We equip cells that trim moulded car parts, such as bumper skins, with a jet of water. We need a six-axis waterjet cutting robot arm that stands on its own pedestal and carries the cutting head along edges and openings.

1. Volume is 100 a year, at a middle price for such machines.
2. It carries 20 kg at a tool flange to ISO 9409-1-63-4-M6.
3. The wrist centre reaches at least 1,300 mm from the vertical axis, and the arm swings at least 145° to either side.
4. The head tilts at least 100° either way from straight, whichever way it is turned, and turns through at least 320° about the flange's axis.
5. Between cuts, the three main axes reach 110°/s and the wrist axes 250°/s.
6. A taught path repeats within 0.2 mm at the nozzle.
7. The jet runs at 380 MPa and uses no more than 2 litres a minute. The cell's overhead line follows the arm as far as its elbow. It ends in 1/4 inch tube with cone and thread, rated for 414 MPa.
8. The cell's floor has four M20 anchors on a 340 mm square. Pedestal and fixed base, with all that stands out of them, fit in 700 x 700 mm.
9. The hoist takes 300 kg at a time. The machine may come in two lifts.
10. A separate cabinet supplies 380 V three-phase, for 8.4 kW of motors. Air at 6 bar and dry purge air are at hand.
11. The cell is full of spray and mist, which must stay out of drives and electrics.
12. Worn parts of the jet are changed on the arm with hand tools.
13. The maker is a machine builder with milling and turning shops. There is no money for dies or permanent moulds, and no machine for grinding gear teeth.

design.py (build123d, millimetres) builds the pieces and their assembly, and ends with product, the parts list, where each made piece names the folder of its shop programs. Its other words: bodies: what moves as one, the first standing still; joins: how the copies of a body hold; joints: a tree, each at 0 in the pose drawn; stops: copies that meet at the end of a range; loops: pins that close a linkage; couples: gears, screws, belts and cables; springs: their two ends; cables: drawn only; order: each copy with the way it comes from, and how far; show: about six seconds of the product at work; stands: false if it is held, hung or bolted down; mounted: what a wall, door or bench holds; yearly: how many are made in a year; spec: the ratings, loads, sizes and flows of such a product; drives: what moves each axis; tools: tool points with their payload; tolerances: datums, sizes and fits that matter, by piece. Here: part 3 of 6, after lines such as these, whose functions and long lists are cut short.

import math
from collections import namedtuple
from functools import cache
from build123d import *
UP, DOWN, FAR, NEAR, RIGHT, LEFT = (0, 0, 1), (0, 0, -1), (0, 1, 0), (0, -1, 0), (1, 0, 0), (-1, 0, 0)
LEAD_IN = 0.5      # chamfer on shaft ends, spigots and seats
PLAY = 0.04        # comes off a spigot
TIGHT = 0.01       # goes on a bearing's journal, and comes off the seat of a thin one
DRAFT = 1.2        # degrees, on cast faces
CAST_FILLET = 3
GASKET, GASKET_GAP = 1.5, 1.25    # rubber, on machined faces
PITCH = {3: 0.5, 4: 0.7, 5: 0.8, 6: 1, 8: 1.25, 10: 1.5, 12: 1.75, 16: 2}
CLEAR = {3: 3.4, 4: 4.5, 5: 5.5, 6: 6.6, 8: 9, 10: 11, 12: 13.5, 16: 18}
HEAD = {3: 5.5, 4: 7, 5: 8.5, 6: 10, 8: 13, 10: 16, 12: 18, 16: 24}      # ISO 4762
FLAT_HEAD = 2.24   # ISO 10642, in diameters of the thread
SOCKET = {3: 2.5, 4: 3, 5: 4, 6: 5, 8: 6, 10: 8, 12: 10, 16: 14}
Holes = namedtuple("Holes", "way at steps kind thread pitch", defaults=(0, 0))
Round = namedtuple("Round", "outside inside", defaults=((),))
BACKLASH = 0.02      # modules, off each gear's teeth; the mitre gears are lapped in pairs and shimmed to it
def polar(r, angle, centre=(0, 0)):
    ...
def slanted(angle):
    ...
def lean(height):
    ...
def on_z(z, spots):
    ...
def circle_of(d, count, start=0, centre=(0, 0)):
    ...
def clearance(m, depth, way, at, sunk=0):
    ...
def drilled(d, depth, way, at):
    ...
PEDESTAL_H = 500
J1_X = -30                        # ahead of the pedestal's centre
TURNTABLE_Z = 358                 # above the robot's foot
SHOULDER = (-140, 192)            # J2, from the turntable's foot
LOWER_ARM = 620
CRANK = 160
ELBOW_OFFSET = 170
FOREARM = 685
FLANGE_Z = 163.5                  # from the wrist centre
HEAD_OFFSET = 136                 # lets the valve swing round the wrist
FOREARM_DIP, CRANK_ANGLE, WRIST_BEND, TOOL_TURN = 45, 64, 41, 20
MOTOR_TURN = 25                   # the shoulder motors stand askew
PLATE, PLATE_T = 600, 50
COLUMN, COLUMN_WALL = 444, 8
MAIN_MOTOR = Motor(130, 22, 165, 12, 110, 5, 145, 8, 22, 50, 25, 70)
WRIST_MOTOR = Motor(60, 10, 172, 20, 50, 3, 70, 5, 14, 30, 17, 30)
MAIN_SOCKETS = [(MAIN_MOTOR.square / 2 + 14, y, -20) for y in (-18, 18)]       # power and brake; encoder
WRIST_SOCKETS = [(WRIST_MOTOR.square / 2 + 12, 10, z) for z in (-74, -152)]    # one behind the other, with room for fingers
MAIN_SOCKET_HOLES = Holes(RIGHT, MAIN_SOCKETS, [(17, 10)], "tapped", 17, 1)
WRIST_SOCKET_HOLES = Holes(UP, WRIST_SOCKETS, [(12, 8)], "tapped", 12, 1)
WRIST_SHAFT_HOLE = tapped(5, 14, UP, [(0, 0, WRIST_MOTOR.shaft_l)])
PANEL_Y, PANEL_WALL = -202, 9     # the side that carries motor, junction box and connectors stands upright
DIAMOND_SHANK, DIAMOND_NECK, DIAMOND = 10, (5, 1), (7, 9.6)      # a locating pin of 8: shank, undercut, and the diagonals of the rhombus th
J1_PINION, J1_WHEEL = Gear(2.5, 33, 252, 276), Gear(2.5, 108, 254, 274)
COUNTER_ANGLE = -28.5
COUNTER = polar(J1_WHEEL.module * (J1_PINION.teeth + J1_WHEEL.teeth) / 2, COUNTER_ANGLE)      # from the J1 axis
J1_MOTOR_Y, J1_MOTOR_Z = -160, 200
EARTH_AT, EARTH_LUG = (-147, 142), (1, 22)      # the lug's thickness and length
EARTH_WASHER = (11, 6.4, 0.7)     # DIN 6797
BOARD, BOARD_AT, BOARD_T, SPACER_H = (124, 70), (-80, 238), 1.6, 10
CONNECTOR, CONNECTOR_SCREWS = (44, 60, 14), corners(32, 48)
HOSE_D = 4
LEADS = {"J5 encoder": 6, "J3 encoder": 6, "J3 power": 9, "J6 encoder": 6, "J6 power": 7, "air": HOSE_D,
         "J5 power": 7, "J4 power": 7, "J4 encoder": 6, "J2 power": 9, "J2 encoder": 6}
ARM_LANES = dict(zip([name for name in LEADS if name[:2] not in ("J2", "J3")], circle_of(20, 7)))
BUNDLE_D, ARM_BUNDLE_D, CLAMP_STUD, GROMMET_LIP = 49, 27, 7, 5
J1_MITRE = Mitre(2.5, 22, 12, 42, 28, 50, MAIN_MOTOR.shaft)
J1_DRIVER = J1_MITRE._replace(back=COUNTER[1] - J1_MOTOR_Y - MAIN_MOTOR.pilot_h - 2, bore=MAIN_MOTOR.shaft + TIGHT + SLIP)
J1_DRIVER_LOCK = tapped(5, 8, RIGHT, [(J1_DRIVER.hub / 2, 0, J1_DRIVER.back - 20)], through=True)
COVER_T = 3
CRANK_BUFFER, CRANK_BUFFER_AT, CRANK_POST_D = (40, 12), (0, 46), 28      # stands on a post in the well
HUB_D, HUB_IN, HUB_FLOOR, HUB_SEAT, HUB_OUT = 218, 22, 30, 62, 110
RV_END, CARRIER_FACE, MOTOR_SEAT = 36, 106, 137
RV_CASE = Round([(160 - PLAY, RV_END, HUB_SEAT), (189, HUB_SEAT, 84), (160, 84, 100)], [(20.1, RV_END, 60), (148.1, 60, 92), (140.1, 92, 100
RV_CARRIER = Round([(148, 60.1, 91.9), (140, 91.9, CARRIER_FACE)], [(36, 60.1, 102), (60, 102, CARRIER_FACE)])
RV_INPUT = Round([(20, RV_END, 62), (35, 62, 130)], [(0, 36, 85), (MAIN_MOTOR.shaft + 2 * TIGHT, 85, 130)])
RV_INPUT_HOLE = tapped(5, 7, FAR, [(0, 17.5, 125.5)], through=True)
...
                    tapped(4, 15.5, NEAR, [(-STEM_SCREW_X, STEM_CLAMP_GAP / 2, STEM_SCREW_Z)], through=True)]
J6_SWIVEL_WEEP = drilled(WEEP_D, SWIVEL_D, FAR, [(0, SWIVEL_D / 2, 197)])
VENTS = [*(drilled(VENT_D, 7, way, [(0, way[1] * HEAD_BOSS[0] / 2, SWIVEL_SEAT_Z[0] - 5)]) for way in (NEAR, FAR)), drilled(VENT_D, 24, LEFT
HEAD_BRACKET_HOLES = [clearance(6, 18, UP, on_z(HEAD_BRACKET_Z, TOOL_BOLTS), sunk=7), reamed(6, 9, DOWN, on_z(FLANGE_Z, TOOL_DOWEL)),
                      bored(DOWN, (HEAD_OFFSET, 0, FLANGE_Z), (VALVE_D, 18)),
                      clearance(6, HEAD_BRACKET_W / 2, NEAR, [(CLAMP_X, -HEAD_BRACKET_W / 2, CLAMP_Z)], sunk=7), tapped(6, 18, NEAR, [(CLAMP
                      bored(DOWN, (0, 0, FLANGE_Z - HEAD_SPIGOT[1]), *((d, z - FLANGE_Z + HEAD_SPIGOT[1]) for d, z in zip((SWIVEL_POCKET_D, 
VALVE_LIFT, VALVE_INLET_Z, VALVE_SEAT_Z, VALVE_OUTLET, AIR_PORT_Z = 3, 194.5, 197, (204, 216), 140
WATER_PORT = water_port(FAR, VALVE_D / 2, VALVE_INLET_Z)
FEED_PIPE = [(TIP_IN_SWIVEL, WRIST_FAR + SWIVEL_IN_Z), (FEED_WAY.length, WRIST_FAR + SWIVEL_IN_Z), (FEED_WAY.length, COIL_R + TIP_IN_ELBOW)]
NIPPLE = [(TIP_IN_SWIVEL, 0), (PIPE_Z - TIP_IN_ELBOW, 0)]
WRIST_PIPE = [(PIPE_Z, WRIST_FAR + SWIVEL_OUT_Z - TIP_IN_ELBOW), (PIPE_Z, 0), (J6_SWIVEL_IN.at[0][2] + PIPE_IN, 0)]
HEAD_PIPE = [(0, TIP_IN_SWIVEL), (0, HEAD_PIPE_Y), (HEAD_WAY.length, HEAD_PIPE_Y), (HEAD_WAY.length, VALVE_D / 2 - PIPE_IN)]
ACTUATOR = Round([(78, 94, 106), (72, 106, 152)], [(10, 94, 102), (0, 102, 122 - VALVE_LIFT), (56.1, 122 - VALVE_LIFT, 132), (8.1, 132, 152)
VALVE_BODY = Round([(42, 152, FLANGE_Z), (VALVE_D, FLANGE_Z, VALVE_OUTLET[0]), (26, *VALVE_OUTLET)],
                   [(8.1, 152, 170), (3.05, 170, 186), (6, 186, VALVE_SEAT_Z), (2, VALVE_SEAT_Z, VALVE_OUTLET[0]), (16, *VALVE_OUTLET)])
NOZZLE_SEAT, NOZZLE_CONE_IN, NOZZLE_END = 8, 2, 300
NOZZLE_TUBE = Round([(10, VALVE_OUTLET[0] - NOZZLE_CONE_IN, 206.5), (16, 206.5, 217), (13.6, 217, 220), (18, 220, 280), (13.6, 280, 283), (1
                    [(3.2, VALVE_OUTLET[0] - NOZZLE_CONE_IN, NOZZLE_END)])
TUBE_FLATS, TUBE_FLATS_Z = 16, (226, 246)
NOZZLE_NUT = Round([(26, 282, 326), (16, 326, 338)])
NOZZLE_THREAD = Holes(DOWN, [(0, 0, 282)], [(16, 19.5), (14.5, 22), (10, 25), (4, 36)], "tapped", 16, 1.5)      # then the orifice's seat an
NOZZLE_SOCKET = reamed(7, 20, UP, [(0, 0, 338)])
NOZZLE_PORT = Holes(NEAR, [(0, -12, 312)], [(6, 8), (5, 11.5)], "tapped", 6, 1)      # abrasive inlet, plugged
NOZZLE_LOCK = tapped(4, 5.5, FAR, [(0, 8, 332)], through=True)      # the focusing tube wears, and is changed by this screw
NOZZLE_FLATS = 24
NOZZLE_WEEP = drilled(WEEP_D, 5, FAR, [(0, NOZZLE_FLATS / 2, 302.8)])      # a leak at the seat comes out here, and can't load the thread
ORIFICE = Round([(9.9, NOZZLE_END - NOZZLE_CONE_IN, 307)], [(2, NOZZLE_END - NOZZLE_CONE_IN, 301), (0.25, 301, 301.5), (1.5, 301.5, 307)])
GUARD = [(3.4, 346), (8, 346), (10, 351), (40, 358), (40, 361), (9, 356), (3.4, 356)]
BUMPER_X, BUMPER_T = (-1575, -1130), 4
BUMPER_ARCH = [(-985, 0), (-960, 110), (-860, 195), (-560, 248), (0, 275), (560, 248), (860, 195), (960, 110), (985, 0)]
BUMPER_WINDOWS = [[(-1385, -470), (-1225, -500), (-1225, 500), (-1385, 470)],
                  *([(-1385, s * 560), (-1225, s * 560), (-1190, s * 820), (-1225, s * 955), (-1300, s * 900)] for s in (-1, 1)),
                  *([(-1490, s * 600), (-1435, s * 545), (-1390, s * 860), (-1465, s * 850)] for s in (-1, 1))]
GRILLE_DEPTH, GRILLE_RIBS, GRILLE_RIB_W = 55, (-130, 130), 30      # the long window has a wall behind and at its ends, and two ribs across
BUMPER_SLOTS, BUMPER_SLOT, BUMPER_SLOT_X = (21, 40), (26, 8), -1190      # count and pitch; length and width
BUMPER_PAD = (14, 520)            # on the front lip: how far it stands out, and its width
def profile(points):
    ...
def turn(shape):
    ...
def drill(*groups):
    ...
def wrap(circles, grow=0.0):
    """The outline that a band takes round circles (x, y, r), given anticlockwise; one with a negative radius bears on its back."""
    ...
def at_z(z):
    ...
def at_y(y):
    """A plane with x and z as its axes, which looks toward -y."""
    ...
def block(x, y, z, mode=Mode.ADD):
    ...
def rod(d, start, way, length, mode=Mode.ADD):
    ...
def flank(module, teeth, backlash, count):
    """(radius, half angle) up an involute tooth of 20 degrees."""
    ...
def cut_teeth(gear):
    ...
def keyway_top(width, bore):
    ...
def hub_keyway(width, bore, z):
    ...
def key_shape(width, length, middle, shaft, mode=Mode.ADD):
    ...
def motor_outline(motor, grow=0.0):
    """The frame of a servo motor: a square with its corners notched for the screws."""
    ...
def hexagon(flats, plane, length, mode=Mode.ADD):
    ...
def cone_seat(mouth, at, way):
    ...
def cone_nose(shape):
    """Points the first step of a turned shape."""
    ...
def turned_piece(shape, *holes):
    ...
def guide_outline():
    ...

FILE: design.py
def make_harness_guide():
    with BuildPart() as guide:
        extrude(guide_outline(), GUIDE[2])
        drill(GUIDE_BORE)
        fillet(guide.faces().sort_by(Axis.Z)[-1].inner_wires()[0].edges(), GUIDE_ROUND)
        drill(GUIDE_HOLES)
    return guide.part


def crank_body(stock=0.0):
    with BuildPart() as body:
        with BuildSketch(at_z(HUB_IN - stock)):
            Circle(HUB_D / 2 + lean(stock))
        extrude(amount=HUB_OUT - HUB_IN + 2 * stock, taper=DRAFT)
        extrude(at_z(HUB_IN - stock) * wrap(LEVER, lean(stock)), LEVER_T + 2 * stock, taper=DRAFT)
    return body.part


def make_crank():
    with BuildPart() as crank:
        add(crank_body())
        with PolarLocations(LUG_FLAT, 2, LUG_ANGLE):
            Box(2, 40, HUB_OUT, align=(Align.MIN, Align.CENTER, Align.MIN), mode=Mode.SUBTRACT)
        drill(*CRANK_HOLES, CRANK_PORT, CRANK_MARK)
    return crank.part


def rod_outline():
    with BuildSketch() as outline:
        Polygon(*ROD_BAR, align=None)
        with Locations((0, 0), (-LOWER_ARM, 0)):
            Circle(EYE_D / 2)
        fillet(outline.vertices(), 12)
    return outline.sketch


def make_link_rod():
    with BuildPart() as link:
        extrude(Plane.XZ * rod_outline(), ROD_W / 2, both=True)
        for x in (0, -LOWER_ARM):
            rod(EYE_D, (x, EYE_Y[0], 0), FAR, -ROD_W / 2 - EYE_Y[0])
        drill(*ROD_HOLES)
    return link.part


def make_rod_pin():
    return turned_piece(ROD_PIN, ROD_PIN_HOLE)


def make_rod_spacer():
    return turned_piece(ROD_SPACER)


def make_eye_cap():
    return turned_piece(EYE_CAP)


def make_end_washer():
    return turned_piece(END_WASHER)


# ================================================================ elbow
def bracket_body(stock=0.0):
    """The fork, parted at the inner face of its far cheek, which runs on as the lever."""
    with BuildPart() as body:
        for circles, y in ((FORK, -FORK_OUT - stock), (ELBOW_LEVER, FORK_OUT + stock), (LEVER_RIB, HUB_IN - stock)):
            loft([at_y(FORK_IN) * wrap(circles), at_y(y) * wrap(circles, -lean(abs(y - FORK_IN)))], ruled=True)
    return body.part


def fork_gap(skin=0.0):
    """Between the cheeks, in y and z; it runs out into the rib."""
    with BuildSketch() as gap:
        with Locations((0, -FORK[0][2] - 11)):
            RectangleRounded(2 * (FORK_IN - skin), CRANK, 11, align=(Align.CENTER, Align.MIN))
    return gap.sketch


def make_elbow_bracket():
    with BuildPart() as bracket:
        add(bracket_body())
        extrude(Plane.YZ.offset(SADDLE[0]) * fork_gap(), -CRANK, mode=Mode.SUBTRACT)
        block((SADDLE[1], CRANK), (-CRANK, CRANK), (SADDLE_END, CRANK), Mode.SUBTRACT)
        drill(*BRACKET_HOLES)
    return bracket.part


def make_elbow_pin():
    return turned_piece(ELBOW_PIN, ELBOW_PIN_HOLE)


def make_elbow_sleeve():
    with BuildPart() as sleeve:
        turn(ELBOW_SLEEVE)
        Cylinder(ARM_HEAD_D / 2, 2 * SLEEVE_END, mode=Mode.INTERSECT)
    return sleeve.part


def make_elbow_spacer():
    return turned_piece(ELBOW_SPACER)


def housing_body(stock=0.0):
    with BuildPart() as body:
        foot = [(0, 0, DRUM_D / 2), (DRUM_FOOT + 2, DRUM_FOOT_W / 2 - 6, 6), (DRUM_FOOT + 2, 6 - DRUM_FOOT_W / 2, 6)]
        extrude(at_z(DRUM_Z[0] - stock) * wrap(foot, lean(stock)), DRUM_Z[1] - DRUM_Z[0] + stock, taper=DRAFT)
        with BuildSketch(at_z(DRUM_Z[1])):
            Circle(SNOUT_D / 2)
        extrude(amount=SNOUT_Z - DRUM_Z[1] + stock, taper=DRAFT)
        fillet(body.edges().filter_by_position(Axis.Z, DRUM_Z[1] - 0.1, DRUM_Z[1] + 0.1), CAST_FILLET)
    return body.part


def housing_room(past=0.0):
    with BuildPart() as room:
        with BuildSketch(at_z(DRUM_Z[0] - past)) as mouth:
            Circle(DRUM_ROOM_D / 2 + lean(past))
            with Locations((DRUM_ROOM_FLAT - lean(past), 0)):
                Rectangle(DRUM_D, DRUM_D, align=(Align.MIN, Align.CENTER), mode=Mode.INTERSECT)
        extrude(amount=DRUM_ROOM_Z - DRUM_Z[0] + past, taper=DRAFT)
        rod(SNOUT_BORE, (0, 0, 0), UP, SNOUT_Z + past)
    return room.part


def make_elbow_housing():
    with BuildPart() as housing:
        add(housing_body())
        add(housing_room(), mode=Mode.SUBTRACT)
        block((-DRUM_D, DRUM_FOOT), (-DRUM_D, DRUM_D), (-DRUM_D, DRUM_D), Mode.SUBTRACT)
        rod(J4_SEAT_D, (0, 0, DRUM_ROOM_Z), UP, J4_SEAT - DRUM_ROOM_Z, Mode.SUBTRACT)
        drill(*HOUSING_HOLES)
    return housing.part


def boss_outline():
    with BuildSketch() as bosses:
        with Locations(*WRIST_MOTOR_AT.values()):
            RectangleRounded(BOSS, BOSS, 3)
    return bosses.sketch


def neck_outline():
    """The three necks, and the web between them that the cutter leaves."""
    r, centres = BOSS_CUTTER / 2, [Vector(WRIST_MOTOR_AT[j]) for j in ("J4", "J5", "J6")]
    circles = []
    for a, b in zip(centres, centres[1:] + centres[:1]):
        out = math.sqrt((BOSS_NECK / 2 + r) ** 2 - ((b - a).length / 2) ** 2)
        circles += [a, (a + b) / 2 + (b - a).normalized().cross(Vector(UP)) * out]
    with BuildSketch() as necks:
        Polygon(*circles, align=None)
        with Locations(*circles[1::2]):
            Circle(r, mode=Mode.SUBTRACT)
        with Locations(*centres):
            Circle(BOSS_NECK / 2)
    return necks.sketch

def make_rear_plate():
    with BuildPart() as plate:
        turn(REAR_PLATE)
        rod(DRUM_D + 2, (0, 0, REAR_PLATE_Z), DOWN, REAR_PLATE_Z - WRIST_MOTOR_Z, Mode.SUBTRACT)
        extrude(at_z(WRIST_MOTOR_Z) * boss_outline(), REAR_PLATE_Z - WRIST_MOTOR_Z)
        extrude(at_z(WRIST_MOTOR_Z + BOSS_FLANGE) * (boss_outline() - neck_outline()), REAR_PLATE_Z - WRIST_MOTOR_Z - BOSS_FLANGE, mode=Mode.SUBTRACT)
        block((-DRUM_D, REAR_PLATE_FLAT), (-DRUM_D, DRUM_D), (-DRUM_D, 0), Mode.SUBTRACT)
        drill(*REAR_PLATE_HOLES)
    return plate.part


def keyed_gear(blank, gear, key, *holes):
    with BuildPart() as wheel:
        turn(blank)
        hub_keyway(key, min(blank.inside)[0], (blank.outside[0][1], blank.outside[-1][2]))
        drill(*holes)
        cut_teeth(gear)
    return wheel.part


def make_j4_pinion():
    return keyed_gear(PINION_BLANKS["J4"], PINIONS["J4"], 5)


def make_j5_pinion():
    return keyed_gear(PINION_BLANKS["J5"], PINIONS["J5"], 5)


def make_j6_pinion():
    return keyed_gear(PINION_BLANKS["J6"], PINIONS["J6"], 5)


def make_j4_wheel():
    return keyed_gear(J4_WHEEL, WHEELS["J4"], 4, *J4_WHEEL_LOCKS)


def make_j5_wheel():
    return keyed_gear(J5_WHEEL, WHEELS["J5"], 4)


def make_j6_wheel():
    return keyed_gear(J6_WHEEL, WHEELS["J6"], 3)


def make_pinion_washer():
    return turned_piece(PINION_WASHER)


def make_snout_cap():
    return turned_piece(SNOUT_CAP, *SNOUT_CAP_HOLES, SNOUT_MARK)


def make_spindle():
    return turned_piece(SPINDLE, *SPINDLE_HOLES, SPINDLE_MARK)


# ================================================================ forearm
def make_forearm_tube():
    with BuildPart() as tube:
        with BuildSketch(at_z(TUBE_Z[0])):
            Circle(TUBE_D / 2)
            Circle(TUBE_D / 2 - TUBE_WALL, mode=Mode.SUBTRACT)
        extrude(amount=TUBE_Z[1] - TUBE_Z[0])
    return tube.part


def make_forearm_flange():
    (root, start), (tip, end) = FLANGE_NECK
    with BuildPart() as flange:
        turn(FOREARM_FLANGE)
        revolve(profile([(root / 2, start), (root / 2, end), (tip / 2, end)]), Axis.Z, mode=Mode.SUBTRACT)
        drill(FOREARM_FLANGE_HOLES)
    return flange.part


def make_middle_shaft():
    with BuildPart() as shaft:
        turn(MIDDLE_SHAFT)
        for key in MIDDLE_SHAFT_KEYS:
            key_shape(*key, Mode.SUBTRACT)
    return shaft.part


def make_inner_shaft():
    with BuildPart() as shaft:
        turn(INNER_SHAFT)
        key_shape(*INNER_SHAFT_KEY, Mode.SUBTRACT)
        drill(*INNER_SHAFT_HOLES)
    return shaft.part


def make_shaft_spacer():
    return turned_piece(SHAFT_SPACER)


def make_shaft_washer():
    return turned_piece(SHAFT_WASHER)


def make_head_sleeve():
    return turned_piece(HEAD_SLEEVE)


def coned_pipe(path):
    """Tube along a path, with a cone beyond each end."""
    ends = [Plane(path @ 0, z_dir=-(path % 0)), Plane(path @ 1, z_dir=path % 1)]
    cone = Solid.revolve(profile([(PIPE_BORE / 2, 0), (PIPE_D / 2, 0), (PIPE_TIP / 2, PIPE_CONE), (PIPE_BORE / 2, PIPE_CONE)]), 360, Axis.Z)
    skins = [face for d in (PIPE_D, PIPE_BORE) for face in Shell.sweep(Wire.make_circle(d / 2, ends[0]), path).faces()]
    with BuildPart() as pipe:
        add(Solid(Shell(skins + [plane * face for plane in ends for face in cone.faces().sort_by(Axis.Z)[1:]])).fix(), clean=False)
    return pipe.part


def bent_pipe(corners):
    points = [Vector(p) for p in corners]
    for tip, inner in ((0, 1), (-1, -2)):
        points[tip] += (points[inner] - points[tip]).normalized() * PIPE_CONE
    with BuildLine() as path:
        FilletPolyline(*points, radius=PIPE_BEND) if len(points) > 2 else Line(*points)
    return coned_pipe(path.wire())


def two_arcs(start, end):
    """From a point and heading to the next."""
    (p, u), (q, v) = start, end
    chord = q - p
    along = chord.dot(u + v)
    leg = chord.length ** 2 / (along + math.sqrt(along ** 2 + 2 * (1 - u.dot(v)) * chord.length ** 2))
    a, b = p + u * leg, q - v * leg
    return [Edge.make_tangent_arc(p, u, (a + b) / 2), Edge.make_tangent_arc((a + b) / 2, b - a, q)]


def coil_path():
    """Angles count back from the front end; each change of pitch is eased over two degrees either way."""
    def station(angle, pitch):
        drop = (COIL_OPEN_PITCH * min(angle, COIL_OPEN) + COIL_PITCH * max(angle - COIL_OPEN, 0)) / 360
        return Vector(*polar(COIL_R, 90 - angle), COIL_END - drop), (COIL_WAY.rotate(Axis.Z, -angle) + (0, 0, pitch / (2 * math.pi * COIL_R))).normalized()

    ease, front = 2, station(0, 0)[0]
    tip, knee = ((COIL_UNION * Pos(x, 0, 0)).position for x in (PIPE_IN - UNION_FACE - PIPE_CONE, KNEE_X))
    stations = [station(COIL_SWEEP, 0)]
    for first, last, pitch in ((COIL_SWEEP - ease, COIL_OPEN + ease, COIL_PITCH), (COIL_OPEN - ease, ease, COIL_OPEN_PITCH)):
        count = math.ceil((first - last) / 60)
        stations += [station(first + (last - first) * k / count, pitch) for k in range(count + 1)]
    stations.append((front + COIL_WAY * COIL_R * math.radians(ease), COIL_WAY))
    return Wire([Edge.make_line(tip, knee), Edge.make_tangent_arc(knee, knee - tip, stations[0][0]), *(arc for pair in zip(stations, stations[1:]) for arc in two_arcs(*pair)),
                 Edge.make_line(stations[-1][0], front + COIL_WAY * (COIL_LEAD - PIPE_CONE))])


def make_coil():
    """The front half, from the union on. It ends short of the wrist, which must pass it"""
    return coned_pipe(coil_path())


def make_feed_pipe():
    return bent_pipe(FEED_PIPE)


def make_nipple():
    return bent_pipe(NIPPLE)


def make_wrist_pipe():
    return bent_pipe(WRIST_PIPE)


def make_head_pipe():
    return bent_pipe(HEAD_PIPE)


def strap_plan(reach):
    with BuildSketch() as plan:
        with Locations((-STRAP_FOOT, 0)):
            RectangleRounded(STRAP_FOOT + reach, STRAP_W, 2, align=(Align.MIN, Align.CENTER))
        with Locations((reach, 0)):
            Circle(STRAP_EYE / 2)
        with Locations(Pos(reach, 0) * Rot(0, 0, math.degrees(math.atan(FEED_WAY.X / FEED_WAY.Z))) * Pos(-11, 0)):
            RectangleRounded(STRAP_EYE, SWIVEL_FLATS + 0.3, 2, align=(Align.MIN, Align.CENTER), mode=Mode.SUBTRACT)
        with Locations(*[(0, y) for y in COUPLING_SCREWS]):
            Circle(CLEAR[5] / 2, mode=Mode.SUBTRACT)
    return plan.sketch


def make_swivel_strap():
    t, riser, end = STRAP_T, STRAP_FOOT + 2 * STRAP_T, STRAP_REACH + STRAP_EYE
    with BuildPart() as strap:
        with BuildSketch(Plane.XZ) as side:
            Polygon((-STRAP_FOOT, 0), (riser + t, 0), (riser + t, STRAP_RISE), (end, STRAP_RISE), (end, STRAP_RISE + t), (riser, STRAP_RISE + t), (riser, t), (-STRAP_FOOT, t), align=None)
            for radius, spots in ((t, [(riser, t), (riser + t, STRAP_RISE)]), (2 * t, [(riser + t, 0), (riser, STRAP_RISE + t)])):
                fillet([side.vertices().sort_by_distance((*p, 0))[0] for p in spots], radius)
        extrude(amount=STRAP_EYE, both=True)
        extrude(strap_plan(STRAP_REACH), STRAP_RISE + t, mode=Mode.INTERSECT)
    return strap.part


def make_coil_bracket():
    x, y, z = (-COIL_BRACKET_W / 2, COIL_BRACKET_W / 2), COIL_BRACKET_Y, COIL_BRACKET_Z
    with BuildPart() as bracket:
        block(x, y[::2], z[:2])
        block(x, y[1:], z[1:])
        drill(*COIL_BRACKET_HOLES)
    return bracket.part


def make_coil_post():
    with BuildPart() as post:
        Box(*COIL_POST, align=(Align.CENTER, Align.CENTER, Align.MIN))
        drill(COIL_POST_HOLES)
    return post.part


# ================================================================ wrist
def wrist_head_body(stock=0.0):
    thick, wide, flare = HEAD_NECK
    with BuildPart() as body:
        rod(BARREL_D, (0, -BARREL_W / 2 - stock, 0), FAR, BARREL_W + 2 * stock)
        with BuildSketch(at_z(-20)):
            SlotOverall(wide, thick, rotation=90)
        extrude(amount=HEAD_FLANGE[1] + 20)
        cone = [(0, flare), (thick / 2 - 1, flare), (NOSE_D / 2, HEAD_FLANGE[1]), (NOSE_D / 2, HEAD_FLANGE[0] - stock), (0, HEAD_FLANGE[0] - stock)]
        revolve(profile(cone), Axis.Z)
    return body.part


def make_wrist_head():
    with BuildPart() as head:
        add(wrist_head_body())
        block((-NOSE_D, NOSE_D), (HEAD_FLAT, NOSE_D), (-NOSE_D, 0), Mode.SUBTRACT)
        drill(*WRIST_HEAD_HOLES, *BARREL_PORTS, BARREL_MARK)
    return head.part


def stadium(r, length=WRIST_CENTRES_Z):
    return wrap([(0, 0, r), (0, length, r)])


def web_outline():
    with BuildSketch() as web:
        Polygon(*WEB, align=None)
    return web.sketch


def pipe_slot():
    width, end = PIPE_SLOT
    return wrap([(0, z - width / 2, width / 2) for z in (WEB[0][1], end)])


def make_wrist_body():
    with BuildPart() as body:
        extrude(at_y(-WRIST_IN) * stadium(WRIST_R), WRIST_NEAR - WRIST_IN, dir=NEAR)
        fillet(body.faces().sort_by(Axis.Y)[0].edges(), CHEEK_EDGE)
        extrude(Plane.XZ * web_outline(), WRIST_IN, both=True)
        extrude(at_y(-BELT_FLOOR) * stadium(BELT_ROOM_R, CROSS_Z), WRIST_NEAR - BELT_FLOOR, dir=NEAR, mode=Mode.SUBTRACT)
        extrude(at_y(PIPE_SLOT_FLOOR) * pipe_slot(), WRIST_IN - PIPE_SLOT_FLOOR, dir=FAR, mode=Mode.SUBTRACT)
        drill(*WRIST_BODY_HOLES, WRIST_PORTS, WRIST_MARK)
    return body.part


def make_drive_cheek():
    with BuildPart() as cheek:
        extrude(at_y(WRIST_IN) * stadium(WRIST_R), WRIST_FAR - WRIST_IN, dir=FAR)
        fillet(cheek.faces().sort_by(Axis.Y)[-1].edges(), CHEEK_EDGE)
        drill(*DRIVE_CHEEK_HOLES, CHEEK_MARK)
    return cheek.part


def belt_lid(thickness, window):
    with BuildPart() as lid:
        with BuildSketch():
            add(stadium(BELT_COVER_R))
            if window:
                add(stadium(BELT_ROOM_R, CROSS_Z), mode=Mode.SUBTRACT)
            with Locations(*BELT_COVER_SCREWS):
                Circle(CLEAR[4] / 2, mode=Mode.SUBTRACT)
        extrude(amount=thickness)
    return lid.part


def make_belt_cover():
    return belt_lid(COVER_T, False)


def make_belt_gasket():
    return belt_lid(GASKET, True)


@cache
def make_cartridge():
    return turned_piece(CARTRIDGE, CARTRIDGE_HOLES)


def make_cartridge_sleeve():
    return turned_piece(CARTRIDGE_SLEEVE)


def make_cross_shaft():
    return turned_piece(CROSS_SHAFT, CROSS_SHAFT_HOLES)


def idler_slots():
    with BuildSketch(at_z(BELT_FLOOR)) as slots:
        with Locations(*IDLER_SLOTS):
            SlotCenterToCenter(IDLER_TRAVEL, CLEAR[4])
    return slots.sketch


def make_idler_slide():
    with BuildPart() as slide:
        with Locations((IDLER_SLIDE_X, IDLER_AT[1], BELT_FLOOR)):
            Box(*IDLER_SLIDE, align=(Align.CENTER, Align.CENTER, Align.MIN))
        extrude(idler_slots(), IDLER_SLIDE[2], mode=Mode.SUBTRACT)
        drill(IDLER_SLIDE_HOLE)
    return slide.part


def make_torque_tube():
    return turned_piece(TORQUE_TUBE)


def stem_clamp_plan(bore=TORQUE_D):
    with BuildSketch() as plan:
        Circle(STEM_CLAMP_D / 2)
        if bore:
            Circle(bore / 2, mode=Mode.SUBTRACT)
        with Locations((0, STEM_CLAMP_GAP / 2)):
            Rectangle(STEM_CLAMP_D, STEM_CLAMP_D, align=(Align.CENTER, Align.MAX), mode=Mode.SUBTRACT)
    return plan.sketch


def make_stem_clamp():
    foot, step, top = STEM_CLAMP_Z
    with BuildPart() as half:
        extrude(at_z(foot) * stem_clamp_plan(), top - foot)
        block((-STEM_CLAMP_D, STEM_CLAMP_D), (0, STEM_JAW), (step, top), Mode.SUBTRACT)
        drill(*STEM_CLAMP_HOLES)
    return half.part


def make_tool_flange():
    return turned_piece(TOOL_FLANGE, *TOOL_FLANGE_HOLES, FLANGE_MARK)


# ================================================================ cutting head
def head_bracket_plan():
    with BuildSketch() as plan:
        Circle(40)
        Rectangle(HEAD_BRACKET_END, HEAD_BRACKET_W, align=(Align.MIN, Align.CENTER))
        fillet(plan.vertices().filter_by_position(Axis.X, 10, 40), 30)
        fillet(plan.vertices().group_by(Axis.X)[-1], 2)
    return plan.sketch


def make_head_bracket():
    with BuildPart() as bracket:
        extrude(at_z(FLANGE_Z) * head_bracket_plan(), HEAD_BRACKET_Z - FLANGE_Z)
        rod(HEAD_SPIGOT[0], (0, 0, FLANGE_Z), DOWN, HEAD_SPIGOT[1])
        chamfer(bracket.edges().sort_by(Axis.Z)[0], LEAD_IN)
        rod(HEAD_BOSS[0], (0, 0, HEAD_BRACKET_Z), UP, HEAD_BOSS[1])
        block((HEAD_OFFSET, HEAD_BRACKET_END), (-CLAMP_SLIT / 2, CLAMP_SLIT / 2), (FLANGE_Z, HEAD_BRACKET_Z), Mode.SUBTRACT)
        drill(*HEAD_BRACKET_HOLES, *VENTS)
    return bracket.part


def spanner_flats(across, z):
    for side in (-1, 1):
        block((-across, across), (side * across / 2, side * across), z, Mode.SUBTRACT)


def make_nozzle_tube():
    with BuildPart() as tube:
        turn(NOZZLE_TUBE)
        cone_nose(NOZZLE_TUBE)
        cone_seat(NOZZLE_SEAT, (0, 0, NOZZLE_END), UP)
        spanner_flats(TUBE_FLATS, TUBE_FLATS_Z)
    return tube.part


def make_nozzle_nut():
    with BuildPart() as nut:
        turn(NOZZLE_NUT)
        spanner_flats(NOZZLE_FLATS, (NOZZLE_NUT.outside[0][1], NOZZLE_NUT.outside[-1][2]))
        drill(NOZZLE_THREAD, NOZZLE_SOCKET, NOZZLE_PORT, NOZZLE_LOCK, NOZZLE_WEEP)
    return nut.part


# ================================================================ bought parts
@cache
def make_screw(standard, m, length):
    with BuildPart() as screw:
        c = min(0.12 * m, 0.6)
        shank = [(0, -length), (m / 2 - c, -length), (m / 2, c - length), (m / 2, (1 - FLAT_HEAD) * m / 2 * (standard == "ISO10642"))]
        high = {"ISO4762": m, "ISO7380": 0.55 * m}.get(standard, 0)
        head = {"ISO4762": [(HEAD[m] / 2, 0), (HEAD[m] / 2, 0.9 * m), (HEAD[m] / 2 - 0.09 * m, m)],
                "ISO7380": [(0.95 * m, 0), (0.95 * m, 0.08 * m), (0.75 * m, 0.36 * m), (0.39 * m, high)], "ISO10642": [(FLAT_HEAD * m / 2, 0)], "ISO4026": []}[standard]
        revolve(profile(shank + head + [(0, high)]), Axis.Z)
        with BuildSketch(at_z(high)):
            RegularPolygon((SOCKET[m] if standard == "ISO4762" else 0.6 * m) / 2, 6, major_radius=False)
        extrude(amount=-0.45 * m, mode=Mode.SUBTRACT)
    return screw.part


@cache
def make_dowel(d, length):
    with BuildPart() as dowel:
        rod(d, (0, 0, 0), UP, length)
        chamfer(dowel.edges().filter_by(GeomType.CIRCLE), 0.3)
    return dowel.part


def make_diamond_pin(d, length):
    """Its head bears on two lands, and has room along x, toward the round dowel."""
    with BuildPart() as pin:
        turn(Round([(d - TIGHT, DIAMOND_SHANK, length)]))
        with BuildSketch():
            Polygon(*(polar(diagonal / 2, 90 * k) for k, diagonal in enumerate(2 * DIAMOND)))
        extrude(amount=length, mode=Mode.INTERSECT)
        rod(DIAMOND_NECK[0], (0, 0, 0), UP, DIAMOND_SHANK)
        add(make_dowel(d + 2 * TIGHT, DIAMOND_SHANK - DIAMOND_NECK[1]))
    return pin.part


BEARINGS = {"6816": (80, 100, 10), "6817": (85, 110, 13), "6907": (35, 55, 10), "6205": (25, 52, 15), "6204": (20, 47, 14), "5005": (25, 47, 30), "30205": (25, 52, TAPER_T),
            "6005": (25, 47, 12), "6805": (25, 37, 7), "6900": (10, 22, 6), "6800": (10, 19, 5)}
BALLS = {"6800": 2.4}      # drawn where only they hold a ring against its spring


def taper_ring(bore, outside, ring):
    """The cup, with its back on z = 0, or the cone with its rollers."""
    front, rib = TAPER_T - CONE_B, 19
    small, large, cup = (CUP_E / 2 + z * math.tan(math.radians(CUP_ANGLE)) for z in (front, CUP_C, 0))
    sections = {"inner": [(bore, front), (small - 0.05, front), (large - 0.05, CUP_C), (rib, CUP_C + 1.5), (rib, TAPER_T), (bore, TAPER_T)],
                "outer": [(cup, 0), (outside, 0), (outside, CUP_C), (large, CUP_C)]}
    with BuildPart() as bearing:
        revolve(profile(sections[ring]), Axis.Z)
        chamfer(bearing.edges().filter_by(GeomType.CIRCLE).group_by(SortBy.RADIUS)[0 if ring == "inner" else -1], 0.3)
    return bearing.part


@cache
def make_bearing_ring(size, ring):
    bore, outside, width = BEARINGS[size]
    if size == "30205":
        return taper_ring(bore / 2, outside / 2, ring)
    race = bore + 0.32 * (outside - bore)
    with BuildPart() as bearing:
        with BuildSketch():
            Circle((race if ring == "inner" else outside) / 2)
            Circle((bore if ring == "inner" else race + 0.1) / 2, mode=Mode.SUBTRACT)
        extrude(amount=width)
        chamfer(bearing.edges().filter_by(GeomType.CIRCLE).group_by(SortBy.RADIUS)[0 if ring == "inner" else -1], 0.3)
        if size in BALLS:      # they go with the inner ring, and run in the outer ring's groove
            with Locations((0, 0, width / 2)):
                Torus((bore + outside) / 4, BALLS[size] / 2 + 0.05 * (ring == "outer"), mode=Mode.ADD if ring == "inner" else Mode.SUBTRACT)
    return bearing.part


@cache
def make_lip_seal(shaft, bore, width, dust_lip=False):
    """DIN 3760, with its lip toward z = 0."""
    a, b = shaft / 2, bore / 2
    k = min(1, (b - a) / 4.5)      # a slim seal has thinner walls
    wall, back = 1.5 * k, [(a - 0.1, width), (a + 0.6, width - 1.2)] if dust_lip else [(a + 0.6 * k, width)]
    with BuildPart() as seal:
        revolve(profile([(b - wall, 0), (b - 0.4, 0), (b, 0.4), (b, width), *back, (a + 0.6 * k, width / 2), (a - 0.2, 2 * k), (a + 0.8 * k, k), (a + 2.2 * k, k),
                         (a + 2.2 * k, width - wall), (b - wall, width - wall)]), Axis.Z)
    return seal.part


@cache
def make_o_ring(bore, cord=2):
    with BuildPart() as ring:
        Torus((bore + cord) / 2, cord / 2)
    return ring.part


def make_wave_spring():
    outside, inside, thick, waves = WAVE_SPRING
    swing = (WAVE_FITTED + 0.2 - thick) / 2      # it presses on its seat
    rims = [Edge.make_spline([Vector(*polar(d / 2, a), swing * (1 - math.cos(math.radians(waves * a)))) for a in range(0, 360, 15)], periodic=True) for d in (inside, outside)]
    with BuildPart() as spring:
        add(Solid.extrude(Face.make_surface_from_curves(*rims), Vector(0, 0, thick)))
    return spring.part


def make_circlip(shape, gap):
    d, start, end = shape.outside[0]
    with BuildPart() as clip:
        turn(shape)
        block((-d, 0), (-gap / 2, gap / 2), (start, end), Mode.SUBTRACT)
    return clip.part


def make_key(key):
    with BuildPart() as piece:
        key_shape(*key)
    return piece.part


def motor_rooms(motor):
    """Where rotor, brake and encoder lie along a motor."""
    return (-0.58 * motor.length, -25), (-0.78 * motor.length, -0.62 * motor.length), (6 - motor.length, -0.84 * motor.length)

@cache
def make_motor_stator(motor):
    core, brake, encoder = motor_rooms(motor)
    with BuildPart() as stator:
        with BuildSketch():
            RectangleRounded(motor.square, motor.square, motor.notch / 2.5)
        extrude(amount=-motor.flange)
        extrude(motor_outline(motor), -motor.length)
        chamfer(stator.faces().sort_by(Axis.Z)[0].edges(), 1.5)
        rod(motor.pilot - PLAY, (0, 0, 0), UP, motor.pilot_h)
        chamfer(stator.edges().sort_by(Axis.Z)[-1], LEAD_IN)
        rod(motor.journal + 0.1, (0, 0, encoder[0]), UP, motor.length, Mode.SUBTRACT)
        for d, (a, b) in ((motor.core + 1, core), (motor.square * 0.7, brake), (motor.square * 0.5, encoder)):
            rod(d, (0, 0, a), UP, b - a, Mode.SUBTRACT)
        drill(motor_holes(motor))
        if motor is MAIN_MOTOR:
            for p in MAIN_SOCKETS:
                rod(22, p, LEFT, 15)
        else:
            for x, y, z in WRIST_SOCKETS:
                block((motor.square / 2 - 1, x + 8), (y - 8, y + 8), (z - 16, z))
        drill(MAIN_SOCKET_HOLES if motor is MAIN_MOTOR else WRIST_SOCKET_HOLES)
    return stator.part


def motor_holes(motor):
    return clearance(motor.screw, motor.flange, DOWN, on_z(-motor.flange, circle_of(motor.bolts, 4, 45)))


@cache
def make_motor_rotor(motor):
    core, brake, encoder = motor_rooms(motor)
    shoulder = motor.pilot_h + 2
    with BuildPart() as rotor:
        turn(Round([(motor.journal, encoder[0] + 2, core[0] + 0.1), (motor.core, core[0] + 0.1, core[1] - 0.1), (motor.journal, core[1] - 0.1, shoulder), (motor.shaft + TIGHT, shoulder, motor.shaft_l)]))
        key_shape(6 if motor is MAIN_MOTOR else 5, motor.shaft_l - shoulder - 5, (motor.shaft_l + shoulder) / 2 + 1, motor.shaft)
        if motor is WRIST_MOTOR:
            drill(WRIST_SHAFT_HOLE)
    return rotor.part


@cache
def make_motor_brake(motor):
    a, b = motor_rooms(motor)[1]
    return turned_piece(Round([(motor.square * 0.7, a, b)], [(motor.journal + 0.4, a, b)]))


@cache
def make_motor_encoder(motor):
    a, b = motor_rooms(motor)[2]
    return turned_piece(Round([(motor.square * 0.5, a, b)], [(motor.journal + 0.4, a, b)]))


@cache
def make_plug(size, socket):
    return turned_piece(Round([(socket[0], 1 - socket[1], 0), (size[0], 0, size[1] - 6), (size[0] - 4, size[1] - 6, size[1])]))


@cache
def make_rv_case():
    return turned_piece(RV_CASE, RV_CASE_HOLES)


@cache
def make_rv_carrier():
    return turned_piece(RV_CARRIER, RV_CARRIER_HOLES)


@cache
def make_rv_input():
    with BuildPart() as gear:
        turn(RV_INPUT)
        hub_keyway(6, *[(d, (a, b)) for d, a, b in RV_INPUT.inside][-1])
        drill(RV_INPUT_HOLE)
    return gear.part


def make_j4_input():
    with BuildPart() as shaft:
        turn(J4_INPUT)
        key_shape(4, 8, 3.5, 40)
    return shaft.part


@cache
def make_unit_input():
    return turned_piece(UNIT_INPUT, drilled(3, 10, FAR, [(0, 5, -PIN_BACK)]))


def make_j6_input():
    with BuildPart() as shaft:
        turn(J6_INPUT)
        key_shape(*J6_INPUT_KEY)
    return shaft.part


@cache
def make_mitre(gear, key=0):
    """A straight mitre gear with its apex at the origin and a tooth toward +x."""
    k = math.sqrt(0.5)
    pitch = gear.module * gear.teeth / 2
    small = 1 - gear.face * k / pitch
    side = [polar(r, a) for r, a in flank(gear.module, gear.teeth / k, BACKLASH * gear.module, 4)]
    tooth = [Vector(u * k, v, 2 * pitch - u * k) for u, v in [(u, -v) for u, v in side] + side[::-1]]
    teeth = [[p.rotate(Axis.Z, 360 * n / gear.teeth) for p in tooth] for n in range(gear.teeth)]
    rim, roots = [p for t in teeth for p in t], [p for t in teeth for p in (t[0], t[-1])]
    outlines = [[p * f for p in points] for points in (*teeth, roots) for f in (1, small)] + [[a, b, b * small, a * small] for a, b in zip(rim, rim[1:] + rim[:1])]
    heel, seat = tooth[0].Z, J6_MITRE.back if gear is J5_DRIVER else 0
    with BuildPart() as hub:
        rod(gear.hub, (0, 0, heel), UP, gear.back - heel - 2 * bool(gear.step))
        rod(gear.step or gear.hub, (0, 0, heel), UP, gear.back - heel)
    with BuildPart() as bore:
        rod(gear.bore, (0, 0, seat), UP, gear.back)
        if seat:
            rod(J6_MITRE.hub + 2, (0, 0, 0), UP, seat)
        if key:
            block((0, keyway_top(key, gear.bore)), (-key / 2, key / 2), (seat, gear.back + 1))
        else:
            rod(3, (0, -gear.hub, gear.back - PIN_BACK), FAR, 2 * gear.hub)
        if lock := {J1_DRIVER: J1_DRIVER_LOCK, J6_HOLLOW_MITRE: J6_MITRE_LOCK}.get(gear):
            rod(lock.thread, lock.at[0], LEFT, lock.steps[0][1])
    with BuildPart() as mitre:
        add(Solid(Shell([Face(Wire.make_polygon(points)) for points in outlines])).fix(), clean=False)
        add(hub.part, clean=False)
        add(bore.part, clean=False, mode=Mode.SUBTRACT)
    return mitre.part


def pulley_radius(teeth):
    return teeth * BELT_PITCH / (2 * math.pi) - 0.57


def make_pulley(teeth):
    r = pulley_radius(teeth)
    with BuildPart() as pulley:
        with BuildSketch(at_z(PULLEY_Z[0])):
            Circle(r)
            with PolarLocations(r - 0.6, teeth):
                Circle(1.55, mode=Mode.SUBTRACT)
        extrude(amount=PULLEY_Z[1] - PULLEY_Z[0])
        rod(2 * r + 4, (0, 0, PULLEY_Z[0]), DOWN, 1)
        rod(13.5, (0, 0, PULLEY_Z[0]), DOWN, PULLEY_Z[0] - CARTRIDGE.inside[0][2])
        rod(10, (0, 0, 0), UP, PULLEY_Z[1], Mode.SUBTRACT)
        rod(3, (0, -r, sum(PULLEY_Z) / 2), FAR, 2 * r, Mode.SUBTRACT)
    return pulley.part


def make_belt():
    upper, lower = ((0, z, pulley_radius(teeth)) for z, teeth in zip((0, CROSS_Z), PULLEY_TEETH))
    wheels = [upper, (*IDLER_AT, -IDLER_D / 2 - BELT_T), lower]
    with BuildPart() as belt:
        with BuildSketch():
            add(wrap(wheels, BELT_T))
            add(wrap(wheels), mode=Mode.SUBTRACT)
        extrude(amount=BELT_W)
    return belt.part


CONNECTOR_HOLES = clearance(4, 4, UP, on_z(4, CONNECTOR_SCREWS))


@cache
def make_connector():
    with BuildPart() as socket:
        with BuildSketch():
            RectangleRounded(*CONNECTOR[:2], 5)
        extrude(amount=4)
        with BuildSketch():
            RectangleRounded(CONNECTOR[0] - 6, 38, 6)
        extrude(amount=CONNECTOR[2])
        with BuildSketch(at_z(5)):
            RectangleRounded(CONNECTOR[0] - 12, 32, 3)
            with Locations((0, 16)):
                Rectangle(4, 6, mode=Mode.SUBTRACT)      # keys the plug
        extrude(amount=CONNECTOR[2], mode=Mode.SUBTRACT)
        rod(33, (0, 0, 0), DOWN, 14)
        drill(CONNECTOR_HOLES)
    return socket.part


def make_toothed_washer():
    outside, bore, thick = EARTH_WASHER
    with BuildPart() as washer:
        with BuildSketch():
            Circle(outside / 2)
            Circle(bore / 2, mode=Mode.SUBTRACT)
            with PolarLocations(outside / 2, 8):
                Rectangle(2.4, 1.6, mode=Mode.SUBTRACT)
        extrude(amount=thick)
    return washer.part


def make_earth_lug():
    thick, length = EARTH_LUG
    with BuildPart() as lug:
        with BuildSketch():
            Circle(5.5)
            Rectangle(length - 8, 4, align=(Align.MIN, Align.CENTER))
            Circle(3.2, mode=Mode.SUBTRACT)
        extrude(amount=thick)
        rod(6, (length, 0, 3.2), LEFT, 10)
    return lug.part


SPACER_HOLE = Holes(UP, [(0, 0, SPACER_H)], [(3, 7)], "tapped", 3, PITCH[3])


@cache
def make_board_spacer():
    with BuildPart() as spacer:
        with BuildSketch():
            RegularPolygon(2.75, 6, major_radius=False)
        extrude(amount=SPACER_H)
        rod(3, (0, 0, 0), DOWN, 6)
        drill(SPACER_HOLE)
    return spacer.part


def transit(shape):
    start, end = shape.outside[0][1], shape.outside[-1][2]
    return turned_piece(shape, *(drilled(LEADS[name], end - start, UP, [(*spot, end)]) for name, spot in ARM_LANES.items()))


def make_grommet(hole, wall):
    """A split rubber transit; the wall squeezes it by 12%, so that it grips each lead."""
    return transit(Round([(hole + GROMMET_LIP, -wall - 1.5, -wall), (hole + 0.12 * (hole - ARM_BUNDLE_D), -wall, 0), (hole + 8, 0, 3)]))


def make_guide_insert():
    return transit(Round([(GUIDE_SEAT[0] + 2 * GUIDE_SQUEEZE, -GUIDE_SEAT[1], 0)]))


def make_harness_clamp(bundle, reach):
    """A split ring on a stud, whose hexagon seats at the origin."""
    with BuildPart() as clamp:
        rod(8, (0, 0, -CLAMP_STUD), UP, CLAMP_STUD + reach)
        hexagon(13, Plane.XY, 6)
        rod(bundle + 8, (0, -6, reach), FAR, 12)
        block((-bundle / 2 - 13, bundle / 2 + 13), (-5, 5), (reach - 4, reach + 4))
        rod(bundle, (0, -6, reach), FAR, 12, Mode.SUBTRACT)
    return clamp.part


def make_hose_tie():
    tube_and_hose = [(0, 0, TUBE_D / 2), (HOSE_R, 0, HOSE_D / 2)]
    across = (-TIE_HEAD[0] / 2, TIE_HEAD[0] / 2)
    with BuildPart() as tie:
        extrude(wrap(tube_and_hose, TIE_T), TIE_W / 2, both=True)
        block(across, (-TUBE_D / 2 - TIE_HEAD[1], -TUBE_D / 2 - TIE_T / 2), across)
        extrude(wrap(tube_and_hose), TIE_W, both=True, mode=Mode.SUBTRACT)
    return tie.part


def make_hose_clip():
    """A loop with a tab, whose screw stands at the origin."""
    start = (-CLIP_REACH, -CLIP_W / 2, CLIP_D / 2)
    with BuildPart() as clip:
        rod(CLIP_D, start, FAR, CLIP_W)
        block((-CLIP_REACH, CLIP_W / 2), (-CLIP_W / 2, CLIP_W / 2), (0, CLIP_T))
        rod(HOSE_D, start, FAR, CLIP_W, Mode.SUBTRACT)
        drill(clearance(4, CLIP_T, UP, [(0, 0, CLIP_T)]))
    return clip.part


def make_crank_buffer():
    return turned_piece(Round([(8, -20, 0), (CRANK_BUFFER[0], 0, CRANK_BUFFER[1])]))


def make_window_plug():
    return turned_piece(Round([(ARM_WINDOW_D + 3, -BEAM_WALL - 2, -BEAM_WALL - 0.5), (ARM_WINDOW_D, -BEAM_WALL - 0.5, 0), (ARM_WINDOW_D + 6, 0, 2)]))


def cut_ports(weep, *ports):
    """Weep: the way in which the weep holes leave."""
    drill(*ports)
    for port in ports:
        floor = Vector(port.at[0]) - Vector(port.way) * PORT_DEPTH
        cone_seat(PORT_SEAT, floor, port.way)
        rod(WEEP_D, floor + Vector(port.way) * 1.5, weep, VALVE_D, Mode.SUBTRACT)


@cache
def make_gland():
    """With its collar, and the collet that keeps bending off the pipe's thread"""
    tip, neck, top = GLAND_Z
    with BuildPart() as gland:
        turn(Round([(PORT_D, tip, neck + 1)]))
        hexagon(GLAND_FLATS, at_z(neck), top - neck)
        rod(PIPE_D, (0, 0, tip), UP, top - tip, Mode.SUBTRACT)
        rod(PIPE_D + 0.15, (0, 0, 0), UP, top, Mode.SUBTRACT)
    return gland.part


def make_coil_union():
    with BuildPart() as union:
        hexagon(UNION_FLATS, Plane.YZ.offset(-UNION_FACE), 2 * UNION_FACE)
        cut_ports(NEAR, *UNION_PORTS)
    return union.part


def foot_holes(x):
    return clearance(5, COUPLING_FOOT_T, FAR, [(u - x, COUPLING_FOOT_T - FITTING_BACK, COUPLING_FOOT) for u in COUPLING_SCREWS])


def make_fitting(ports, x=None):
    """A block with two ports; on a foot, if it lies at x from that foot's screws."""
    spans = [(min(-FITTING_BACK, *values), max(FITTING_BACK, *values)) for values in zip(*(port.at[0] for port in ports))]
    with BuildPart() as fitting:
        block(*spans[:2], (-FITTING_T / 2, FITTING_T / 2))
        if x:
            sole = (-FITTING_BACK, COUPLING_FOOT_T - FITTING_BACK)
            block(spans[0], sole, (0, COUPLING_FOOT))
            block((spans[0][0], 15 - x), sole, (COUPLING_FOOT - 6, COUPLING_FOOT + 6))
            drill(foot_holes(x))
        cut_ports(DOWN, *ports)
    return fitting.part


SWIVEL_HOLES = clearance(4, SWIVEL_FOOT, UP, on_z(SWIVEL_FOOT, SWIVEL_SCREWS))


def make_swivel_housing():
    with BuildPart() as housing:
        turn(SWIVEL)
        with BuildSketch():
            SlotCenterToCenter(SWIVEL_PITCH, 12, rotation=90)
        extrude(amount=SWIVEL_FOOT)
        cut_ports(FAR, SWIVEL_OUT)
        drill(SWIVEL_HOLES)
    return housing.part


def make_swivel_stem():
    with BuildPart() as stem:
        turn(SWIVEL_STEM)
        spanner_flats(SWIVEL_FLATS, SWIVEL_NECK)
        cut_ports(FAR, SWIVEL_IN)
    return stem.part


def make_j6_swivel_housing():
    with BuildPart() as housing:
        turn(J6_SWIVEL)
        cut_ports(LEFT, J6_SWIVEL_OUT)
        drill(J6_SWIVEL_WEEP)
    return housing.part


def make_j6_swivel_stem():
    with BuildPart() as stem:
        turn(J6_SWIVEL_STEM)
        spanner_flats(UNION_FLATS, (J6_SWIVEL_STEM.outside[0][1], J6_SWIVEL.outside[0][1]))
        cut_ports(LEFT, J6_SWIVEL_IN)
    return stem.part


def make_valve_body():
    with BuildPart() as body:
        turn(VALVE_BODY)
        cut_ports(LEFT, WATER_PORT)
        cone_seat(NOZZLE_SEAT, (0, 0, VALVE_OUTLET[0]), UP)
        rod(WEEP_D, (0, 0, VALVE_OUTLET[0] + 1.3), LEFT, VALVE_D, Mode.SUBTRACT)
    return body.part


def make_orifice():
    with BuildPart() as mount:
        turn(ORIFICE)
        cone_nose(ORIFICE)
    return mount.part


AIR_PORT = drilled(HOSE_D, 12, FAR, [(0, ACTUATOR.outside[1][0] / 2, AIR_PORT_Z)])


def make_port_plug():
    with BuildPart() as plug:
        with BuildSketch():
            RegularPolygon(6, 6, major_radius=False)
        extrude(amount=9)
        rod(6, (0, 0, 0), DOWN, 6)
    return plug.part


@cache
def make_flush_plug(d, length):
    with BuildPart() as plug:
        turn(Round([(d, -length, 0)]))
        hexagon(d / 2, Plane.XY, -length / 2, Mode.SUBTRACT)
    return plug.part


def make_splash_guard():
    with BuildPart() as guard:
        revolve(profile(GUARD), Axis.Z)
    return guard.part


def make_bumper():
    """The skin that is being trimmed."""
    def arch(inset):
        with BuildSketch(Plane.YZ) as side:
            with BuildLine():
                line = Spline(*[(y * (1 - inset / BUMPER_ARCH[-1][0]), z * (1 - inset / BUMPER_ARCH[4][1])) for y, z in BUMPER_ARCH])
                Line(line @ 0, line @ 1)
            make_face()
        return side.sketch

    def opening(window):
        with BuildSketch() as cut:
            Polygon(*window, align=None)
            fillet(cut.vertices(), 14)
        return cut.sketch

    def layer(top, bottom, plan):
        """What lies over the plan, between two depths under the skin's face."""
        with BuildPart() as strip:
            extrude(plan, 400)
            extrude(arch(top), 2000, dir=LEFT, mode=Mode.INTERSECT)
            extrude(arch(bottom), 2000, dir=LEFT, mode=Mode.SUBTRACT)
        return strip.part

    front, rear = (x for x, y in BUMPER_WINDOWS[0][:2])
    with BuildSketch() as wall:
        offset(opening(BUMPER_WINDOWS[0]), BUMPER_T)
        add(opening(BUMPER_WINDOWS[0]), mode=Mode.SUBTRACT)
        with Locations((front + 20, 0)):
            Rectangle(40, 2000, align=(Align.MAX, Align.CENTER), mode=Mode.SUBTRACT)
    with BuildSketch() as ribs:
        with Locations(*[(front, y) for y in GRILLE_RIBS]):
            Rectangle(rear - front, GRILLE_RIB_W, align=(Align.MIN, Align.CENTER))
    with BuildSketch() as pad:
        with Locations((BUMPER_X[0], 0)):
            Rectangle(*BUMPER_PAD, align=(Align.MAX, Align.CENTER))
    with BuildPart() as bumper:
        extrude(Pos(BUMPER_X[0], 0, 0) * arch(0), BUMPER_X[1] - BUMPER_X[0], dir=RIGHT)
        extrude(Pos(BUMPER_X[0] + BUMPER_T, 0, 0) * arch(BUMPER_T), BUMPER_X[1] - BUMPER_X[0] - 2 * BUMPER_T, dir=RIGHT, mode=Mode.SUBTRACT)
        extrude(Pos(BUMPER_X[0] - 1, 0, 0) * arch(30), BUMPER_X[1] - BUMPER_X[0] + 2, dir=RIGHT, mode=Mode.SUBTRACT)
        add(layer(BUMPER_T / 2, GRILLE_DEPTH, wall.sketch))
        add(layer(0, 40, pad.sketch))
        for window in BUMPER_WINDOWS:
            extrude(opening(window) - ribs.sketch, 400, both=True, mode=Mode.SUBTRACT)
        with BuildSketch():
            with Locations((BUMPER_SLOT_X, 0)):
                with GridLocations(0, BUMPER_SLOTS[1], 1, BUMPER_SLOTS[0]):
                    SlotOverall(*BUMPER_SLOT)
        extrude(amount=400, mode=Mode.SUBTRACT)
    return bumper.part


# ================================================================ where everything lies, in the pose of the robot at work
def place(frame, origin=(0, 0, 0), way=UP, across=None):
    return frame * Plane(origin, x_dir=across or ((0, 1, 0) if abs(Vector(way).X) > 0.9 else RIGHT), z_dir=way).location


def point(frame, p=(0, 0, 0)):
    return [round(v, 3) for v in (frame * Location(Vector(p))).position]


def heading(frame, way=UP):
    return [round(v, 6) for v in ((frame * Location(Vector(way))).position - frame.position).normalized()]


def meshed(angle, pinion, wheel):
    """How far a pinion is turned that stands at that angle round its wheel."""
    return angle + 180 + (180 + angle * wheel) / pinion


WORLD = Location()
WALLS = [Rot(0, 0, a) * place(WORLD, (-COLUMN / 2, COLUMN_WALL - COLUMN / 2, PLATE_T), NEAR) for a in range(-90, 270, 90)]
BASE = Pos(0, 0, PEDESTAL_H)
AXIS_1 = BASE * Pos(J1_X, 0, 0)
PANEL = place(BASE, (0, PANEL_Y, 0), NEAR)
TABLE = AXIS_1 * Pos(0, 0, TURNTABLE_Z)
ARM = TABLE * Pos(SHOULDER[0], 0, SHOULDER[1])
SIDE_2, SIDE_3 = (place(ARM, way=way, across=slanted(-MOTOR_TURN)) for way in (NEAR, FAR))
GUIDE_AT = place(ARM, (-TAIL, *TAIL_AT), RIGHT, UP)
HUB_2, HUB_3 = place(ARM, way=NEAR), place(ARM, way=FAR, across=slanted(CRANK_ANGLE))
LINK = ARM * Pos(Vector(slanted(CRANK_ANGLE)) * CRANK)
EYES = [place(LINK, (x, 0, 0), FAR) for x in (0, -LOWER_ARM)]
KNUCKLE = place(ARM, (-LOWER_ARM, 0, 0), FAR)
KNUCKLE_SIDES = [KNUCKLE, place(KNUCKLE, way=DOWN)]
FORK_AT = ARM * Pos(-LOWER_ARM, 0, 0) * Rot(0, -90 - FOREARM_DIP, 0)
FORE = FORK_AT * Pos(ELBOW_OFFSET, 0, 0)
CENTRE = FORE * Pos(0, 0, FOREARM)
WRIST = CENTRE * Rot(0, -WRIST_BEND, 0)
TOOL = WRIST * Rot(0, 0, -TOOL_TURN)
VALVE = TOOL * Pos(HEAD_OFFSET, 0, 0)

COUNTER_TURN = meshed(COUNTER_ANGLE, J1_PINION.teeth, J1_WHEEL.teeth)
COUNTER_AT = AXIS_1 * Pos(*COUNTER, 0)
COUNTERSHAFT_AT = COUNTER_AT * Rot(0, 0, COUNTER_TURN)
J1_TWIST = 180 / J1_MITRE.teeth + COUNTER_TURN + 90
J1_MITRES = [place(COUNTER_AT, (0, 0, J1_MOTOR_Z), NEAR, DOWN) * Rot(0, 0, J1_TWIST), place(COUNTERSHAFT_AT, (0, 0, J1_MOTOR_Z), DOWN)]
MAIN_MOTORS = [place(AXIS_1, (COUNTER[0], J1_MOTOR_Y, J1_MOTOR_Z), FAR, LEFT), *(place(side, (0, 0, MOTOR_SEAT), DOWN) for side in (SIDE_2, SIDE_3))]
MAIN_ROTORS = [MAIN_MOTORS[0] * Rot(0, 0, -90 - J1_TWIST), *MAIN_MOTORS[1:]]
MOTOR_PLATES = [SIDE_2, SIDE_3 * Rot(0, 0, 180)]
WRIST_MOTORS = [FORE * Pos(*c, WRIST_MOTOR_Z) * Rot(0, 0, 180 if j == "J5" else 90) for j, c in WRIST_MOTOR_AT.items()]
PINIONS_AT = [FORE * Pos(*WRIST_MOTOR_AT[j], 0) * Rot(0, 0, meshed(a, WRIST_PINION_TEETH, WRIST_WHEEL_TEETH)) for j, a in WRIST_MOTOR_ANGLE.items()]
PINION_ENDS = [p * Pos(0, 0, g.end) for p, g in zip(PINIONS_AT, PINIONS.values())]
FLANGES = [FORE * Pos(0, 0, SPINDLE_Z), place(CENTRE, (0, 0, HEAD_FLANGE[0]), DOWN)]
BACKWARD = place(CENTRE, way=DOWN)
J5_MITRE_AT = place(CENTRE, way=FAR, across=DOWN) * Rot(0, 0, 180 / J5_MITRE.teeth)
UNIT_5, UNIT_6 = place(CENTRE, (0, J5_MITRE.back, 0), FAR), WRIST * Pos(0, 0, J6_Z)
UNIT_OUTPUTS = [place(WRIST, (0, J5_MITRE.back, 0), FAR), UNIT_6 * Rot(0, 0, -TOOL_TURN)]
CARTRIDGES = [place(WRIST, (0, 0, z), NEAR) for z in (0, CROSS_Z)]
CROSS_SHAFTS = [place(CENTRE, way=NEAR, across=DOWN) * Rot(0, 0, 180 / J6_MITRE.teeth), place(WRIST, (0, 0, CROSS_Z), NEAR, UP) * Rot(0, 0, 180 / J6_LOWER_MITRE.teeth)]
J6_MITRES = [BACKWARD, *CROSS_SHAFTS]
STEM_CLAMPS = [WRIST, WRIST * Rot(0, 0, 180)]
UNIT_INPUTS = [J5_MITRE_AT * Pos(0, 0, J5_MITRE.back), UNIT_6]
BELT_SIDE = place(WRIST, way=NEAR)
COIL_REAR = FORE * Rot(0, 0, COIL_SHIFT)
